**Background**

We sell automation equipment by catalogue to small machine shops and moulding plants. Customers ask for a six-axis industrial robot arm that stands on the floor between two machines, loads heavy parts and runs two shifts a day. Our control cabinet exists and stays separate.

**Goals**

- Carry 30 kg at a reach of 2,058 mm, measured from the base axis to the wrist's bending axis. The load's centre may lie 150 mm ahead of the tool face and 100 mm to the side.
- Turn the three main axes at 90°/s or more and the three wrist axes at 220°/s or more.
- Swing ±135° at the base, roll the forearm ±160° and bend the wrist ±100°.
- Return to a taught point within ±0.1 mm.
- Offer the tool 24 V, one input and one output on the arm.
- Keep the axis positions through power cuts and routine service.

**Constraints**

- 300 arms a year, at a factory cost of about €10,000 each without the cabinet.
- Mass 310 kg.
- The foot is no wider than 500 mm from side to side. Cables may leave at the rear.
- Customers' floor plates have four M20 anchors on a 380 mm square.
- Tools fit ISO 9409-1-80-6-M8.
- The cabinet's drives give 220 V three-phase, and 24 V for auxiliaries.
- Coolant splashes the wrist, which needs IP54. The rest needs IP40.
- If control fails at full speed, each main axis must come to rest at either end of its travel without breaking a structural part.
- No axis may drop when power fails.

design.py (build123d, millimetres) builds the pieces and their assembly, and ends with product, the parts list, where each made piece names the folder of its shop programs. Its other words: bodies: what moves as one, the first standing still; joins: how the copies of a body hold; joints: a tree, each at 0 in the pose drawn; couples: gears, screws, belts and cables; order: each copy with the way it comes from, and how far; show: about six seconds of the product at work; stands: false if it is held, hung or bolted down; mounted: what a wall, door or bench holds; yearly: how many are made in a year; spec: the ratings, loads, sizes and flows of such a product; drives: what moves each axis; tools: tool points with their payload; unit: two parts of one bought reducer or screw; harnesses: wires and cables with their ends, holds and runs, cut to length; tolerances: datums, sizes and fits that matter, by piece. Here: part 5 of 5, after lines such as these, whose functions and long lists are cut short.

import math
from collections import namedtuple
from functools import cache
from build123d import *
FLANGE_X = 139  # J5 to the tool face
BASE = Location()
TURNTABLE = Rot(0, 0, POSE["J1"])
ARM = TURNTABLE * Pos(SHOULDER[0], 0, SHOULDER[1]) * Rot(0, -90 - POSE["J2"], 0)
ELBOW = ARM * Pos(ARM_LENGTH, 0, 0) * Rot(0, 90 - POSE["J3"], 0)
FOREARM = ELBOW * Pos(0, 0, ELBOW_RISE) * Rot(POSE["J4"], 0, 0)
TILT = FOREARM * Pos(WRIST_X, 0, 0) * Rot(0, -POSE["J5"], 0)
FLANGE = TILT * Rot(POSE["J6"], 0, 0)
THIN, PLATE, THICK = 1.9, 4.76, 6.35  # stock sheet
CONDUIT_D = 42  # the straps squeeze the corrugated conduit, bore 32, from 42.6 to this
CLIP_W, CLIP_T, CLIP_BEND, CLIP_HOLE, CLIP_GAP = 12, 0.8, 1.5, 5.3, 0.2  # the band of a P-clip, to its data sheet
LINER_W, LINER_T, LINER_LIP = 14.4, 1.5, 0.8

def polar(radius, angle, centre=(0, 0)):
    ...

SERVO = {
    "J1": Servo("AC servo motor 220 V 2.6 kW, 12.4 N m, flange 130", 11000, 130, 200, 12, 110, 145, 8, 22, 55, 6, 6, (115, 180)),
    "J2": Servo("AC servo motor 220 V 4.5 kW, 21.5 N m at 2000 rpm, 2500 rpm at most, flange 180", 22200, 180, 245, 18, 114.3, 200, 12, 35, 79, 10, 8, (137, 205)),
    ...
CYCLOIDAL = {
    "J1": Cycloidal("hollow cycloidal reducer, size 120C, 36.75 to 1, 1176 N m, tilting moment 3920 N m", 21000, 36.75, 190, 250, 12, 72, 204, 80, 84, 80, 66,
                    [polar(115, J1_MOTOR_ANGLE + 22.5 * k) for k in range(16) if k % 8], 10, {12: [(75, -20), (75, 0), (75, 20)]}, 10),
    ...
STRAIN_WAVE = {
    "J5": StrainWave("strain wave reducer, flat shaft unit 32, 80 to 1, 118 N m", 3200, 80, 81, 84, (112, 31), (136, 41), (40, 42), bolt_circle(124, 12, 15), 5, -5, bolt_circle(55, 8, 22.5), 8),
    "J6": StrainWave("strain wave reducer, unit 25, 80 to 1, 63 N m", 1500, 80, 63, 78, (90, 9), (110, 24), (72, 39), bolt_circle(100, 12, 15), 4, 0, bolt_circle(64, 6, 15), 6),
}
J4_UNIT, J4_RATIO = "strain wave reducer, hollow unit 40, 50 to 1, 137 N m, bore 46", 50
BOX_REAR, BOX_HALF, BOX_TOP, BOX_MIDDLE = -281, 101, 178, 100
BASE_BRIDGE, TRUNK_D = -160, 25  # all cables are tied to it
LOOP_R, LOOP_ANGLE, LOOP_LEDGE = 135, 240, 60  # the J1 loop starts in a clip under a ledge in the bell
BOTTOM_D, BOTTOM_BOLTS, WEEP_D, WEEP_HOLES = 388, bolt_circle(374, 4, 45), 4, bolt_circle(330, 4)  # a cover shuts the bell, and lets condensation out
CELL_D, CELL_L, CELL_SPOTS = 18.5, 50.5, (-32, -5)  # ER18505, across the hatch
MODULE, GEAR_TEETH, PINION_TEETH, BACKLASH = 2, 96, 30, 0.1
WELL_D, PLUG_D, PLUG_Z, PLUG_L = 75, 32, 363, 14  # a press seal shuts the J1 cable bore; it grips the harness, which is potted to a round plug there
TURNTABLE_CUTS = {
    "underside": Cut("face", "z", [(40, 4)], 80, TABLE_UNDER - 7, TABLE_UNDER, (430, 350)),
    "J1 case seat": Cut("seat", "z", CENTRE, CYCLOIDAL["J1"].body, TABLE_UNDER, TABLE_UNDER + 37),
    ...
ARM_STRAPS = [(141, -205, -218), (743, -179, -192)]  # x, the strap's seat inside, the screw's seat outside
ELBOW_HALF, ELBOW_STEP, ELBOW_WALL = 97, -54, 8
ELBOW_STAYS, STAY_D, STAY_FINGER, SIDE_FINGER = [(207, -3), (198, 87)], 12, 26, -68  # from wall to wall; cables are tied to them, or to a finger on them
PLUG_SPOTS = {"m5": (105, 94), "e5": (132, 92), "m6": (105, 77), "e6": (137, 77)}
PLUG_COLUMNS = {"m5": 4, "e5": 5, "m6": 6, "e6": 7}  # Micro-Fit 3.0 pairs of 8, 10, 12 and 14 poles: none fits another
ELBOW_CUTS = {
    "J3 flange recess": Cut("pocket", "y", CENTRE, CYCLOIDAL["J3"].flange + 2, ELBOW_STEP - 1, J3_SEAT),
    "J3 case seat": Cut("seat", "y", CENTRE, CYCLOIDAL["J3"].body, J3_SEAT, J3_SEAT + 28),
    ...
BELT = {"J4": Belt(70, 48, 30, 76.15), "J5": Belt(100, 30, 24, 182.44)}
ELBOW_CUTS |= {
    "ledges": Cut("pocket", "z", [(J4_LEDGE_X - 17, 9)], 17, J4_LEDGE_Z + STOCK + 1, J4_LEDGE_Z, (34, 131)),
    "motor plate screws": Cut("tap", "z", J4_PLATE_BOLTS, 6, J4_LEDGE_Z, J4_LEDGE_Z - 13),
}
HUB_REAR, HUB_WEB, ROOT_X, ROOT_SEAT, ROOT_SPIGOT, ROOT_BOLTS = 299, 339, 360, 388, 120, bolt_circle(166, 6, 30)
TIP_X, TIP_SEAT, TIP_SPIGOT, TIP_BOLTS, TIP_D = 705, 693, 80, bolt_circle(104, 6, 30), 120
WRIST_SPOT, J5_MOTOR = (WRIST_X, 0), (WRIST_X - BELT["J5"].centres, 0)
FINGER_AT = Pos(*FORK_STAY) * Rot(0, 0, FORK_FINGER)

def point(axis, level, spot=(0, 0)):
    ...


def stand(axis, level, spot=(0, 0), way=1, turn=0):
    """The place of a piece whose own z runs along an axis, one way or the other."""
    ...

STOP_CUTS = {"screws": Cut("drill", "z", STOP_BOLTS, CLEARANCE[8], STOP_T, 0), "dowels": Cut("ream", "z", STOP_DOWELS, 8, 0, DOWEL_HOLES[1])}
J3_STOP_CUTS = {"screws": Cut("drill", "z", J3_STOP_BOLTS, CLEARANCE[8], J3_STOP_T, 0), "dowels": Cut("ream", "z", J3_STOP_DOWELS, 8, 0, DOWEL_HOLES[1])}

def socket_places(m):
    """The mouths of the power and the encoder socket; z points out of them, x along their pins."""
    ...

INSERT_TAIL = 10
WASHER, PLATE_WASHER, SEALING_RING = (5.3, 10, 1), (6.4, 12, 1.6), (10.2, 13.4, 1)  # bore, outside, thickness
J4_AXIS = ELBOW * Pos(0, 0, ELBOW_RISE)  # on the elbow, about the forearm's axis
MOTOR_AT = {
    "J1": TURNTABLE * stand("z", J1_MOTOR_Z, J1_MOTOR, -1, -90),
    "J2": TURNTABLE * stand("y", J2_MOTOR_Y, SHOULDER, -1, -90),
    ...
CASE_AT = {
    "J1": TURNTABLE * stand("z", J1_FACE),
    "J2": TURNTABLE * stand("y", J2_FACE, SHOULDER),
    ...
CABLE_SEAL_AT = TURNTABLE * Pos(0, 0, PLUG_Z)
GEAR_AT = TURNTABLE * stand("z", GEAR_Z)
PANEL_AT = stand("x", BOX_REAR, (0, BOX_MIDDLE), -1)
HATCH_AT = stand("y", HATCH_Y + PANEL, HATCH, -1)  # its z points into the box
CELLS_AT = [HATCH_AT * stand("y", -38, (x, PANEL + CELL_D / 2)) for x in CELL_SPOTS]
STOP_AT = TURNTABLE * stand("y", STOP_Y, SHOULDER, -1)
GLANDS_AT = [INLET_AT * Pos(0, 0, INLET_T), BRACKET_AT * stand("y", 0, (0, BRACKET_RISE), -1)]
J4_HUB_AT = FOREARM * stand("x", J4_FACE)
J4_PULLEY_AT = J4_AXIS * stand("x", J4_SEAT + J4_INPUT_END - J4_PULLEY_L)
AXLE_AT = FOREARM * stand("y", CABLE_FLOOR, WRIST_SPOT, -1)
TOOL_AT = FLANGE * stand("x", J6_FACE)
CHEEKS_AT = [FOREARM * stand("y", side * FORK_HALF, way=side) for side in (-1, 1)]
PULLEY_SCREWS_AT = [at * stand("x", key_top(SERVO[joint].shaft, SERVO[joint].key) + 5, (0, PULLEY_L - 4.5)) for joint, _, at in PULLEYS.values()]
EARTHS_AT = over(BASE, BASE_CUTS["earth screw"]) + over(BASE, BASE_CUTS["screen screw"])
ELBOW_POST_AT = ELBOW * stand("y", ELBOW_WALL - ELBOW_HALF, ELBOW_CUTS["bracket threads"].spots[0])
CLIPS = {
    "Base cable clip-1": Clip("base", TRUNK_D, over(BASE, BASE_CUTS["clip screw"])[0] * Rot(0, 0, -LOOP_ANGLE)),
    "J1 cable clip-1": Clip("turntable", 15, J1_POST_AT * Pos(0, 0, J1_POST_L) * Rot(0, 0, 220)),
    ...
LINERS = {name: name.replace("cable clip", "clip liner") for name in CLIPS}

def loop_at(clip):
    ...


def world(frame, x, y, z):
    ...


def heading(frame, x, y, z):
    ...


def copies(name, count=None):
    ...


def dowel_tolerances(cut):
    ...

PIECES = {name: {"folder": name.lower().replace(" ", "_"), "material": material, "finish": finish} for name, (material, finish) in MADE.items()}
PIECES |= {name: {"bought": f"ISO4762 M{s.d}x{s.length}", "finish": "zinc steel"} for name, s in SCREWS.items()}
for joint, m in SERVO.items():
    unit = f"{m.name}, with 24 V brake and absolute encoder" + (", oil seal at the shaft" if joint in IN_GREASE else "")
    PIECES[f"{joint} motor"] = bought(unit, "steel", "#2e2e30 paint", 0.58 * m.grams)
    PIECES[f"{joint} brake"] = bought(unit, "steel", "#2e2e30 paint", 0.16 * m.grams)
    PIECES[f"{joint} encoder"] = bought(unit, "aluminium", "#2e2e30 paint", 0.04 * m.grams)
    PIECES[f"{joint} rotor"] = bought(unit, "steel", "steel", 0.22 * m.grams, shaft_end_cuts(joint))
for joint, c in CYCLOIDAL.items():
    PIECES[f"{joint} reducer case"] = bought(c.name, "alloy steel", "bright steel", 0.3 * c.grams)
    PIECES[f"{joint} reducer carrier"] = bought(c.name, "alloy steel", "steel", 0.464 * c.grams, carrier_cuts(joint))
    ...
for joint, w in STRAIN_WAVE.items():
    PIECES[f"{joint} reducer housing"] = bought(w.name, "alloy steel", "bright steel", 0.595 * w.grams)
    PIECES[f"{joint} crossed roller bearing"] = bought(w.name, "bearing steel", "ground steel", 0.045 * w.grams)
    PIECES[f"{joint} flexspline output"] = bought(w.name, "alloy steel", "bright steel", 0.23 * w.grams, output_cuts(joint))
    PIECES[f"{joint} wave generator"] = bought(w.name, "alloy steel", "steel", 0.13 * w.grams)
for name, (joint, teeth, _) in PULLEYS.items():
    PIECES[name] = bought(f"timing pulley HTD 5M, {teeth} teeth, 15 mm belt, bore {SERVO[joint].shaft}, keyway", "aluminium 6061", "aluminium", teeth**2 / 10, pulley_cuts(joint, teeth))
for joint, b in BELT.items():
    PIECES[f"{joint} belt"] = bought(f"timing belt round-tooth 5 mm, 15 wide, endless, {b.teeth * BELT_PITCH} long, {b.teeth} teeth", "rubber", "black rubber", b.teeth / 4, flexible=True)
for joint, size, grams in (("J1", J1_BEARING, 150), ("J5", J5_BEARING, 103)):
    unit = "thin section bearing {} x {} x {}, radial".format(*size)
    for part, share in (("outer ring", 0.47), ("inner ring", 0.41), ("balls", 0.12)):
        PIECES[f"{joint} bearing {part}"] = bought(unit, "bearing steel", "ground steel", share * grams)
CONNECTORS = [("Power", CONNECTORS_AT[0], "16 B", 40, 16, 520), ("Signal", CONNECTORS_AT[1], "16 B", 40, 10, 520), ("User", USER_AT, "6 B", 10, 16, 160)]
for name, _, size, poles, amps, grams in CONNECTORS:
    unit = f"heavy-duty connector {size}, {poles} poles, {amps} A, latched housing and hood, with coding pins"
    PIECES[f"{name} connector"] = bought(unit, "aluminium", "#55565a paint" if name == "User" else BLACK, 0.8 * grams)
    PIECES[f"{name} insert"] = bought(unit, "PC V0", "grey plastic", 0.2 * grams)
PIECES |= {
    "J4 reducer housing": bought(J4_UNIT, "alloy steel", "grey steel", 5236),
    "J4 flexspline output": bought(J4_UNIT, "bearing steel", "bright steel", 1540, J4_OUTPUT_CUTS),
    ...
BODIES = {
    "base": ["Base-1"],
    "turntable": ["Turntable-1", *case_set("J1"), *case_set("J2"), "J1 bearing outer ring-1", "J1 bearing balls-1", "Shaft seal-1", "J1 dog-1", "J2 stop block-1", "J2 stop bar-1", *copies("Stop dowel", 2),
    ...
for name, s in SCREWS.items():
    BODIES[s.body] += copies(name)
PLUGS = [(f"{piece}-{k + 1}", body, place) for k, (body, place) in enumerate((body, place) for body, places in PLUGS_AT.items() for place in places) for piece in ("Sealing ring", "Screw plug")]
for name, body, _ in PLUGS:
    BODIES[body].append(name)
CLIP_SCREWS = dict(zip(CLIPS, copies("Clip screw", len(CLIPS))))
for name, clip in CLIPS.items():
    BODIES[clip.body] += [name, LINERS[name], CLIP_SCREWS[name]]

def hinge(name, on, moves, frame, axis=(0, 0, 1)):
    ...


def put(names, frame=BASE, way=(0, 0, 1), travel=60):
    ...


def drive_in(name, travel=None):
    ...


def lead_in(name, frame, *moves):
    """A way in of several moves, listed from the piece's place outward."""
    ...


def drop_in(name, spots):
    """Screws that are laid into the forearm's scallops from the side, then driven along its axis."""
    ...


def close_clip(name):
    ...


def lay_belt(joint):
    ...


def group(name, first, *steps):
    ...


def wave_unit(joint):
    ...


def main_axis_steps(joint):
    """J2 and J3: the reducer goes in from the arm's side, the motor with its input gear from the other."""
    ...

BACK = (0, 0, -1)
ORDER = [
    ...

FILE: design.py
    group("wrist", ["Wrist fork-1"], put("Tilt housing-1", FOREARM, (1, 0, 0), 200), put([*wave_unit("J5"), "J5 wave generator-1"], CASE_AT["J5"], travel=80), drive_in("J5 housing screw", 60), drive_in("J5 output screw", 190),
          put(["J5 bearing outer ring-1", "J5 bearing balls-1", "J5 bearing inner ring-1"], AXLE_AT, BACK, 80),  # pressed in by its outer ring; the axle slides into it
          put("Shaft seal-2", AXLE_AT, BACK, 70), put("@J5 axle", AXLE_AT, BACK, 80), drive_in("J5 axle screw", 60),
          put("J5 pulley-1", CASE_AT["J5"]), put("Pulley set screw-3", PULLEY_SCREWS_AT[2], travel=90), put("@J5 servo", MOTOR_AT["J5"], travel=190), lay_belt("J5"), drive_in("J5 plate screw", 60),
          put(copies("Dowel", 2), TILT, (1, 0, 0)), put("@J6 drive", TILT, (1, 0, 0), 170), drive_in("J6 plate screw", 80), *close_clip("Wrist cable clip-1"),
          put("@forearm", FOREARM, (-1, 0, 0)), *drop_in("Forearm tip screw", TIP_BOLTS)),
    group("connector panel", ["Connector panel-1"], put(["Power connector-1", "Power insert-1"], PANEL_AT), put(["Signal connector-1", "Signal insert-1"], PANEL_AT, travel=100), drive_in("Connector screw", 100)),
    group("battery hatch", ["Battery hatch-1"], put(copies("Board standoff", 4), HATCH_AT), put("Battery board-1", HATCH_AT), drive_in("Board screw"),
          put(copies("Clamp standoff", 2), HATCH_AT), put(copies("Encoder battery", 2), HATCH_AT), put("Battery pad-1", HATCH_AT), put("Battery clamp-1", HATCH_AT), drive_in("Battery clamp screw")),
    group("bottom cover", ["Bottom cover-1"], put(copies("Drain gauze", len(WEEP_HOLES)))),
    {"put": ["Base-1"]}, put("Rating plate-1", way=(0, -1, 0), travel=130), put("J1 buffer-1", travel=110), put("J1 drain O-ring-1"),
    put("@turntable"), drive_in("J1 carrier screw", 60), put("@J1 servo", travel=110), drive_in("J1 motor screw", 230),  # the motor screw beside the upright takes a ratchet and extension
    put("J1 clip post-1"), lead_in("@conduit bracket", TURNTABLE, (0, 0, 8), (0, -150, 0)), drive_in("Bracket screw", 80), *main_axis_steps("J2"),
    put(copies("Stop dowel", 2), STOP_AT), put("J2 stop block-1", STOP_AT), drive_in("Stop screw"), put("J2 stop bar-1", STOP_AT), drive_in("Stop bar screw"),
    put("@lower arm", ARM, (0, -1, 0), 160), put(copies("J2 kidney plate", 3), ARM, (0, -1, 0), 130), drive_in("J2 large carrier screw", 190), drive_in("J2 small carrier screw", 180),
    put("@elbow", ARM, (0, 1, 0), 120), put(copies("J3 kidney plate", 3), ARM, (0, -1, 0), 130), drive_in("J3 carrier screw", 180),
    *close_clip("Base cable clip-1"), *close_clip("J1 cable clip-1"), *close_clip("J2 cable clip-1"),

    lead_in("@Elbow cable clip-1", ELBOW, (0, 95, 0), (-10, 0, -10), (0, 80, 0)), put(CLIP_SCREWS["Elbow cable clip-1"], ELBOW_POST_AT, travel=170), put("Plug plate-1", ELBOW, (0, 1, 0)), drive_in("Plug plate screw"),
    put(copies("Earth washer", 2), EARTHS_AT[0]), drive_in("Earth screw", 60),
    put("@wrist", FOREARM, (1, 0, 0)), *drop_in("Forearm root screw", ROOT_BOLTS),
    *[put(name, place, travel=25) for name, _, place in PLUGS],
    lead_in("@strap 1", ARM, (-120, 0, 0), (0, -100, 0)), lead_in("@strap 2", ARM, (0, 2, 0), (50, 0, 0), (0, -120, 0)), drive_in("Arm strap screw"),
    put("@connector panel", PANEL_AT), drive_in("Panel screw", 100), put("@battery hatch", HATCH_AT, BACK, 160), drive_in("Hatch screw"), put("@bottom cover", way=BACK), drive_in("Bottom screw"),
    put("Lid gasket-1", ELBOW), put("Elbow lid-1", ELBOW), drive_in("Lid screw"), put("Blanking screw-1", ELBOW, (0, -1, 0), 15),
    put("Cover gasket-1", ELBOW, (0, 1, 0), 130), put("Elbow cover-1", ELBOW, (0, 1, 0), 130), put(copies("Cover sleeve", 4), ELBOW, (0, 1, 0), 140), put(copies("Cover washer", 4), ELBOW, (0, 1, 0), 140), drive_in("Elbow cover screw", 140),
    *[put(f"{piece}-{k + 1}", place) for k, place in enumerate(CHEEKS_AT) for piece in ("Wrist gasket", "Wrist cover")], drive_in("Belt cover screw"), drive_in("Cable cover screw"),
]

# Supply, all from the cabinet, whose stop buttons and door switch cut the drives and drop the brakes (two channels):
#   220 V three-phase from six drives, which limit it (16 A rated, 40 A for a second), and 24 V, 1 A for each brake: power connector, six poles a motor, in a jacketed, screened cable
#   earth: the power connector's own leading contact to the base casting, and a core to each motor; in the lower arm, jacket and conduit insulate twice
#   5 V, 0.1 A, a serial pair and the screen for each encoder: signal connector, five poles a motor, in a cable of three twisted pairs
#   3.6 V, microamps, for the encoders' turn counters: two cells through the diodes of the battery board, into the third pair
#   24 V, 1 A, an input and an output for the user's tool: signal connector to the socket on the elbow, in a screened cable
Wiring = namedtuple("Wiring", "plugs poles cable d mm2 amps exits", defaults=[None])
# U, V, W, earth, brake, brake, screen; a round plug's earth is its leading contact, and its shell takes the screen
M23_POLES, M17_POLES, FLAT_POLES = ("1", "4", "3", "PE", "A", "B", "shell"), ("1", "2", "3", "PE", "4", "5", "shell"), "1234567"
MOTOR_WIRING = {  # exits: the way angled plugs point
    "J1": Wiring(("M23 8", "M12 8"), M23_POLES, "4x2.5 + 2x0.5", 11, 2.5, 10, ((0, -0.8, 0.6), (0, -0.8, 0.6))),
    "J2": Wiring(("M23 8", "M12 8"), M23_POLES, "4x4 + 2x0.5", 12.5, 4, 16, ((0, 0, 1), (0, -0.6, 0.8))),
    "J3": Wiring(("M17 7", "M12 8"), M17_POLES, "4x2.5 + 2x0.5", 11, 2.5, 11),
    "J4": Wiring(("Mini-Fit 2x4", "Micro-Fit 2x5"), FLAT_POLES, "6x0.5", 7.2, 0.5, 4),
    "J5": Wiring(("Micro-Fit 2x4", "Micro-Fit 2x5"), FLAT_POLES, "6x0.34", 6.5, 0.34, 3.5),
    "J6": Wiring(("Micro-Fit 2x4", "Micro-Fit 2x5"), FLAT_POLES, "6x0.34", 6.5, 0.34, 2.6),
}
ENCODER_CORES = [("5V", "red"), ("0V", "black"), ("SD+", "blue"), ("SD-", "white"), ("SCREEN", "drain"), ("VBAT", "orange"), ("GND", "grey")]
TOOL_CORES = [("TOOL_24V", "red", 1), ("TOOL_0V", "blue", 1), ("TOOL_IN", "white", 1), ("TOOL_OUT", "grey", 1), ("TOOL_SCREEN", "drain", 0)]

# A line is a motor's cable (m1 to m6) or its encoder's (e1 to e6). A core's pin is the same in every plug beyond the base.
Core = namedtuple("Core", "net source pin colour mm2 amps")
CableLine = namedtuple("CableLine", "kind d plug socket cores")
LINES = {}
for n, (joint, w) in enumerate(MOTOR_WIRING.items()):
    brake = min(w.mm2, 0.5)
    poles = [(f"{joint}_U", "red", w.mm2, w.amps), (f"{joint}_V", "white", w.mm2, w.amps), (f"{joint}_W", "black", w.mm2, w.amps), ("PE", "green-yellow", w.mm2, 0),
             (f"{joint}_BRAKE", "brown", brake, 1), (f"{joint}_BRAKE_0V", "blue", brake, 1), ("MOTOR_SCREEN", "drain", 0.25, 0)]
    sources = [f"power.{6 * n + k}" for k in range(1, 7)] + ["screens.1"]
    power = [Core(net, source, pin, *rest) for (net, *rest), source, pin in zip(poles, sources, w.poles)]
    signal = [Core(f"{joint}_{net}", f"signal.{5 * n + k}", str(k), colour, 0.14, 0.1) for k, (net, colour) in enumerate(ENCODER_CORES[:5], 1)]
    signal += [Core(net, f"backup.{2 * n + k}", str(5 + k), colour, 0.14, 0.001) for k, (net, colour) in enumerate(ENCODER_CORES[5:], 1)]
    for k, (letter, cable, d, cores) in enumerate((("m", w.cable, w.d, power), ("e", "6x0.14 twisted-pair", 5, signal))):
        at = MOTOR_AT[joint] * socket_places(SERVO[joint])[k]
        socket = {"on": f"{joint} motor-1", "by": w.plugs[k], "at": world(at, 0, 0, 0), "out": heading(at, 0, 0, 1)}
        socket |= {"exit": heading(MOTOR_AT[joint], *w.exits[k])} if w.exits else {"row": heading(at, 1, 0, 0)}
        LINES[f"{letter}{n + 1}"] = CableLine(f"{cable} screened robot cable", d, w.plugs[k], socket | ({"fitted_in_place": True} if joint in CYCLOIDAL else {}), cores)


def place(frame, at, along):
    return {"at": world(frame, *at), "along": heading(frame, *along)}


def way(frame, *points):
    return [world(frame, *p) for p in points]


def sleeved(*via):
    return {"via": list(via), "cover": "braid"}


def conduit(*via):
    return {"via": list(via), "cover": "conduit 32"}


def clipped(name, along=1):
    clip = CLIPS[name]
    return {"by": LINERS[name], **place(loop_at(clip), (0, 0, clip.d / 2 + LINER_T + CLIP_T), (0, along, 0))}


def cable(line, start, end, pins=None):
    cores = [[core.net, pin, core.pin, f"{core.colour} {core.mm2} mm2", core.amps] for core, pin in zip(line.cores, pins or [core.pin for core in line.cores])]
    return {"kind": line.kind, "d": line.d, "from": start, "to": end, "cores": cores}


def loose_core(core, start, end, grade):
    return [core.net, start, end, f"{core.mm2} mm2 {grade} {core.colour.replace('drain', 'green')}", core.amps]


def plug_half(name, on, at, side, mate, **more):
    return {"on": on, "by": f"Micro-Fit 2x{PLUG_COLUMNS[name]}", "at": world(at, 0, 0, 0), "out": heading(at, 0, 0, side), "row": heading(at, 1, 0, 0), "mates": mate, **more}


def coil():
    """Half a turn round J1 inside the bell, clear of its wall and its cover, and the way up through the sleeve."""
    turn = [(*polar(r, LOOP_ANGLE + angle), z) for r, angle, z in ((134, 22, 45), (128, 45, 47), (114, 68, 52), (94, 90, 62), (70, 112, 79), (44, 135, 104), (20, 158, 140), (4, 180, 190))]
    return way(BASE, *turn, (0, 0, 235), (0, 0, 310))


TORSION_CORE, THICK_LINES = "flex PTFE 600 V", ("m1", "m2", "m3")
ELBOW_PLUGS = {name: ELBOW * stand("y", ELBOW_HALF + THIN / 2, spot) for name, spot in PLUG_SPOTS.items()}
CHEEK_PLUGS = {name: FOREARM * Pos(897, 86, z) * Rot(0, 17, 0) * stand("x", 0, turn=90) for name, z in (("m6", -46), ("e6", -28))}

# Arm: from the base to J1, J2, J3, J4, the user's socket and the plug plate. It crosses J1 as one greased bundle in a braid, from the clip in the bell to the seal
# on the turntable's axis. The three thick motor cables would not bear that twist: there they run as twisted, fine-stranded cores, and their jackets begin under the seal.
ARM_HARNESS = {
    "name": "Arm", "after": "@elbow",
    "ends": {
        **{name.lower(): {"on": f"{name} connector-1", "drawn": f"{name} insert-1", "by": f"heavy-duty {poles}", "amps": amps, "at": world(at, 0, 0, -INSERT_TAIL), "out": heading(at, *BACK), "fitted_in_place": True, "keyed": "coding pins"}
           for name, at, _, poles, amps, _ in CONNECTORS},
        "backup": {"board": "Battery board-1", "ref": "J3"},
        **{end: {"on": f"Earth screw-{k + 1}", "by": "ring M5", "at": world(at, 0, 0, WASHER[2]), "out": [0, 0, 1], "row": [-1, 0, 0]} for k, (end, at) in enumerate(zip(("earth", "screens"), EARTHS_AT))},
        "jackets": {"by": "strip", **place(BASE, (BASE_BRIDGE - 20, 0, BOX_MIDDLE), (1, 0, 0))},
        "thick": {"by": "strip", "body": "turntable", **place(CABLE_SEAL_AT, (0, 0, -6), (0, 0, 1))},
        **{name: line.socket for name, line in LINES.items() if name not in ELBOW_PLUGS},
        **{name: plug_half(name, "Plug plate-1", at, 1, f"Forearm.{name}_in") for name, at in ELBOW_PLUGS.items()},
    },
    "holds": {
        "panel": place(BASE, (BASE_BRIDGE - 34, 0, BOX_MIDDLE), (1, 0, 0)),
        "base": {"tie": "Base-1", **place(BASE, (BASE_BRIDGE, 0, BOX_MIDDLE), (1, 0, 0))},
        "bell": clipped("Base cable clip-1", -1),
        "seal": {"by": "Cable seal-1", **place(CABLE_SEAL_AT, (0, 0, PLUG_L / 2), (0, 0, 1))},
        "clip1": clipped("J1 cable clip-1", -1),
        "clip2": clipped("J2 cable clip-1", -1),
        "gland": {"by": "Conduit gland-2", **place(GLANDS_AT[1], (0, 0, 14), (0, 0, 1))},
        **{f"arm{k + 1}": {"by": f"Arm strap-{k + 1}", **place(ARM, (x, inside + CONDUIT_D / 2, 0), (1, 0, 0))} for k, (x, inside, _) in enumerate(ARM_STRAPS)},
        "inlet": {"by": "Conduit gland-1", **place(GLANDS_AT[0], (0, 0, 14), BACK)},
        "elbow": clipped("Elbow cable clip-1", -1),
        "drum": {"tie": "Elbow housing-1", **place(ELBOW, (ELBOW_STAYS[0][0] - 11, 50, ELBOW_STAYS[0][1] + 11), (0, 1, 0))},
        "side": {"tie": "Elbow housing-1", **place(ELBOW, (ELBOW_STAYS[1][0] + 12, SIDE_FINGER, ELBOW_STAYS[1][1] + 16), (0, 0, 1))},
    },
    "runs": [
        ["power", 100, "panel"], ["signal", 100, "panel"], ["earth", 95, "panel"], ["screens", 95, "panel"], ["backup", 130, [-220, 45, 120], [-222, 15, 108], "panel"], ["panel", 14, "jackets", 20, "base"],
        sleeved("base", 175, *way(BASE, (-125, -25, 90), (-110, -80, 58)), "bell"), sleeved("bell", 535, *coil(), "thick"), ["thick", 13, "seal"],
        ["seal", 154, *way(TURNTABLE, (-15, 15, 423), (-45, 45, 442)), "clip1"],
        ["clip1", 265, *way(TURNTABLE, (-112, 135, 428), (-100, 200, 430)), "m1"], ["clip1", 280, *way(TURNTABLE, (-112, 135, 445), (-95, 200, 485)), "e1"],
        ["seal", 195, *way(TURNTABLE, (16, 16, 417), (58, 48, 436)), "clip2"],
        ["clip2", 250, *way(TURNTABLE, (182, 110, 430)), "m2"], ["clip2", 300, *way(TURNTABLE, (165, 110, 425), (160, 250, 425)), "e2"],
        sleeved("seal", 130, *way(TURNTABLE, (5, -18, 419)), "gland"),
        conduit("gland", 510, *way(TURNTABLE, (-15, -170, 435), (20, -230, 480), (95, -225, 565)), *way(ARM, (80, -186, 8)), "arm1"),
        conduit("arm1", 608, *way(ARM, (300, -200, 0), (560, -192, 0)), "arm2"),
        conduit("arm2", 395, *way(ELBOW, (8, -180, -10), (45, -215, 85), (108, -205, 150)), "inlet"),
        sleeved("inlet", 136, "elbow"), sleeved("elbow", 146, *way(ELBOW, (172, -15, 28)), "drum"),
        ["drum", 115, "m3"], ["drum", 170, *way(ELBOW, (176, 150, 10)), "e3"],
        *[["drum", {"m": 258, "e": 236}[name[0]], *way(ELBOW, (185, 135, 22), (x + 28, 170, z - 30)), name] for name, (x, z) in PLUG_SPOTS.items()],
        ["elbow", 190, *way(ELBOW, (166, -40, 38), (205, -60, 36)), "side"],
        *[["side", length, *way(ELBOW, via), end] for end, length, via in (("m4", 140, (180, -72, 168)), ("e4", 195, (150, -70, 172)), ("user", 175, (175, -60, 160)))],
    ],
    "wires": [["PE", "power.PE", "earth.1", "4 mm2 green-yellow"]],
    "cables": [{"kind": "4x0.25 screened robot cable", "from": "signal", "to": "user", "cores": [[net, str(31 + k), str(1 + k), colour, amps] for k, (net, colour, amps) in enumerate(TOOL_CORES)]}],
}
for name, line in LINES.items():  # the thinner cables' jackets end behind the panel, where the cores part
    strip, grade = ("thick", TORSION_CORE) if name in THICK_LINES else ("jackets", "flex")
    pins = [str(len(ARM_HARNESS["wires"]) + k) for k in range(len(line.cores))]
    ARM_HARNESS["wires"] += [loose_core(core, core.source, f"{strip}.{pin}", grade) for core, pin in zip(line.cores, pins)]
    ARM_HARNESS["cables"].append(cable(line, strip, name, pins))

# Forearm: it twists along J4 between two ties. Its plugs pass the J4 sleeve; unplugged at the plate, it lets the J4 belt slip off.
FOREARM_HARNESS = {
    "name": "Forearm", "after": "@wrist",
    "ends": {
        **{f"{name}_in": plug_half(name, "Plug plate-1", at, -1, f"Arm.{name}") for name, at in ELBOW_PLUGS.items()},
        **{name: LINES[name].socket for name in ("m5", "e5")},
        **{name: plug_half(name, "Wrist fork-1", at, -1, f"Wrist.{name}_in") for name, at in CHEEK_PLUGS.items()},
    },
    "holds": {
        "stay": {"tie": "Elbow housing-1", **place(J4_AXIS, (ELBOW_STAYS[1][0] - 16, 0, 0), (1, 0, 0))},
        "fork": {"tie": "Wrist fork-1", **place(FOREARM * FINGER_AT, (17, 12.5, 0), (1, 0, 0))},
    },
    "runs": [
        *[[f"{name}_in", length, "stay"] for name, length in zip(ELBOW_PLUGS, (130, 120, 135, 120))],
        ["stay", 690, *way(J4_AXIS, (340, 0, 0), (550, 0, 0)), *way(FOREARM, (730, 0, 0), (772, 20, 0)), "fork"],
        *[["fork", length, *way(FOREARM, (834, 108, z)), name] for name, length, z in (("m5", 109, 0), ("e5", 109, 8), ("m6", 112, -18), ("e6", 104, -9))],
    ],
    "cables": [cable(LINES[name], f"{name}_in", name) for name in ELBOW_PLUGS],
}

# Wrist: plugged and clipped to the J6 drive on the bench, and led out through the axle as the drive goes in. A greased turn round J5, in the cheek, takes the tilt:
# a thin encoder cable and the motor's twisted, fine-stranded cores lie in a braid, and glide through the bush's bell mouth.
CHEEK_LOOP = [(62, -80, 92), (60, 0, 94), (60, 80, 99), (70, 140, 106), (80, 180, 112), (62, 220, 116), (44, 260, 113), (20, 300, 94)]  # radius, angle, y
THIN_ENCODER = LINES["e6"]._replace(kind="6x0.08 twisted-pair screened robot cable", d=4.3, cores=[core._replace(mm2=0.08) for core in LINES["e6"].cores])
WRIST_HARNESS = {
    "name": "Wrist", "after": "J6 clip post-1",
    "ends": {
        **{f"{name}_in": plug_half(name, "Wrist fork-1", at, 1, f"Forearm.{name}", after="@wrist") for name, at in CHEEK_PLUGS.items()},
        **{name: LINES[name].socket for name in CHEEK_PLUGS},
    },
    "holds": {"cheek": clipped("Wrist cable clip-1"), "tilt": clipped("Wrist cable clip-2", -1)},
    "runs": [
        *[[f"{name}_in", length, "cheek"] for name, length in zip(CHEEK_PLUGS, (59, 64))],
        sleeved("cheek", 610, *way(FOREARM, *[point("y", y, polar(r, angle, WRIST_SPOT)) for r, angle, y in CHEEK_LOOP]), "tilt"),
        *[sleeved("tilt", 222, *way(TILT, (-12, -18, 48), (-42, -24, 36), (-61, y, 0), (-45, y / 2, -34)), name) for name, y in (("m6", -18), ("e6", -8))],
    ],
    "wires": [loose_core(core, f"m6_in.{core.pin}", f"m6.{core.pin}", TORSION_CORE) for core in LINES["m6"].cores],
    "cables": [cable(THIN_ENCODER, "e6_in", "e6")],
}
HARNESSES = [ARM_HARNESS, FOREARM_HARNESS, WRIST_HARNESS]
for k, at in enumerate(CELLS_AT):
    HARNESSES.append({
        "name": f"Battery {k + 1}", "after": "Battery clamp-1",
        "ends": {"cell": {"on": f"Encoder battery-{k + 1}", "by": "lead", "at": world(at, 0, 0, CELL_L), "out": heading(at, 0, 0, 1), "row": heading(at, 1, 0, 0), "pitch": 3}, "board": {"board": "Battery board-1", "ref": f"J{k + 1}", "keyed": "either cell fits either socket"}},
        "runs": [["cell", 90 - 10 * k, *way(HATCH_AT, (CELL_SPOTS[k], 30 - 5 * k, 28), (6, 20 - 22 * k, 38)), "board"]],
        "wires": [[f"CELL{k + 1}", "cell.1", "board.1", "AWG26 red", 0.001], ["GND", "cell.2", "board.2", "AWG26 black", 0.001]],
    })

product = {
    "name": "Six-axis industrial robot arm, 30 kg, 2058 mm",
    "yearly": 300,
    "pieces": PIECES,
    "bodies": BODIES,
    "joins": [
        ["Rating plate-1", "Base-1", "glue"], ["J1 buffer-1", "Base-1", "glue"], ["J2 buffer-1", "Lower arm-1", "glue"], ["J3 buffer-1", "J3 stop block-1", "glue"],
        *[[gauze, "Bottom cover-1", "glue"] for gauze in copies("Drain gauze", len(WEEP_HOLES))],
        ["Shaft seal-1", "Turntable-1", "press"], ["Shaft seal-2", "Tilt housing-1", "press"],  # their rubber's oversize is not drawn
        ["Cable seal-1", "Turntable-1", "press"], ["J1 bearing inner ring-1", "J1 centre gear-1", "press"], ["J5 bearing outer ring-1", "Tilt housing-1", "press"],
        *[[nut, f"Arm strap-{k // 2 + 1}", "press"] for k, nut in enumerate(copies("Strap nut", 4))],
    ],
    "joints": [
        hinge("J1", "base", "turntable", CASE_AT["J1"]),
        hinge("J2", "turntable", "lower arm", CASE_AT["J2"], BACK),
        hinge("J3", "lower arm", "elbow", CASE_AT["J3"], BACK),
        hinge("J4", "elbow", "forearm", J4_HUB_AT),
        hinge("J5", "forearm", "tilt housing", CASE_AT["J5"]),
        hinge("J6", "tilt housing", "tool flange", TOOL_AT),
        hinge("J1 input", "turntable", "J1 input", GEAR_AT),
        hinge("J4 input", "elbow", "J4 input", J4_PULLEY_AT),
        hinge("J5 input", "forearm", "J5 input", CASE_AT["J5"]),
        hinge("J1 rotor", "turntable", "J1 rotor", MOTOR_AT["J1"], BACK),
        *[hinge(f"{joint} rotor", body, f"{joint} rotor", MOTOR_AT[joint]) for joint, body in (("J2", "turntable"), ("J3", "elbow"), ("J4", "elbow"), ("J5", "forearm"), ("J6", "tilt housing"))],
    ],
    "couples": [
        {"follows": "J1 input", "drive": "J1", "ratio": -CYCLOIDAL["J1"].ratio, "between": ["J1 reducer input-1", "J1 reducer carrier-1"], "unit": True},
        {"follows": "J1 rotor", "drive": "J1 input", "ratio": -GEAR_TEETH / PINION_TEETH, "between": ["J1 pinion-1", "J1 centre gear-1"]},
        {"follows": "J2 rotor", "drive": "J2", "ratio": CYCLOIDAL["J2"].ratio, "between": ["J2 reducer input-1", "J2 crank-1"], "unit": True},
        {"follows": "J3 rotor", "drive": "J3", "ratio": -CYCLOIDAL["J3"].ratio, "between": ["J3 reducer input-1", "J3 crank-1"], "unit": True},
        *[{"follows": follower, "drive": joint, "ratio": -ratio, "between": [f"{joint} wave generator-1", f"{joint} flexspline output-1"], "unit": True}
          for joint, follower, ratio in (("J4", "J4 input", J4_RATIO), ("J5", "J5 input", STRAIN_WAVE["J5"].ratio), ("J6", "J6 rotor", STRAIN_WAVE["J6"].ratio))],
        *[{"follows": f"{joint} rotor", "drive": f"{joint} input", "between": [f"{joint} motor pulley-1", f"{joint} pulley-1"], "belt": f"{joint} belt-1"} for joint in BELT],
    ],
    # Motor torque x ratio x efficiency (0.8 cycloidal, 0.7 strain wave), and no more than the reducer is rated for.
    # J1's bearings allow 3920 N m of tilt, and 7840 for a moment. At full reach weight and payload give 2160, J2's rated torque 2880,
    # half a second's ramp to its full speed 3190, and its peak torque 6830. J4's bearing takes 370 of the 849 that it allows.
    "drives": [{"joint": joint, "by": [f"{joint} motor-1", f"{joint} rotor-1"], "rated": rated, "peak": peak, "speed": speed, "brake": True} for joint, rated, peak, speed in (
        ("J1", 1160, 2900, 102), ("J2", 2320, 5800, 103), ("J3", 1070, 2750, 123), ("J4", 134, 400, 245), ("J5", 118, 304, 270), ("J6", 63, 137, 337))],
    "tools": [{"on": "Tool flange-1", "at": world(FLANGE, FLANGE_X, 0, 0), "payload_kg": 30}],
    # Both dowels of a stop take its blow, so both stand in round holes, each pair reamed in one set-up on the mill.
    "tolerances": {
        "Turntable": dowel_tolerances(TURNTABLE_CUTS["stop dowels"]),
        "J2 stop block": dowel_tolerances(STOP_CUTS["dowels"]),
        "Elbow housing": dowel_tolerances(ELBOW_CUTS["stop dowels"]),
        "J3 stop block": dowel_tolerances(J3_STOP_CUTS["dowels"]),
    },
    "harnesses": HARNESSES,
    "order": ORDER,
    "show": [
        {"move": {"J1": -60, "J2": -70, "J3": -5, "J4": 0, "J5": -81, "J6": 90}, "seconds": 1.5},
        {"move": {"J1": -60, "J2": -35, "J3": 5, "J4": 0, "J5": -126, "J6": -180}, "seconds": 1.2},
        {"move": {"J1": 95, "J2": -50, "J3": 20, "J4": 90, "J5": 10, "J6": 180}, "seconds": 2.3},
        {"move": {"J1": 0, "J2": 0, "J3": 0, "J4": 0, "J5": 0, "J6": 0}, "seconds": 1.5},
    ],
    "stands": False,
    "mounted": ["Base-1"],
    "spec": {"grams": 310000, "volts": 220, "mates": [["Tool flange-1", "PCD 80"], ["Base-1", "holes 380"]]},
}
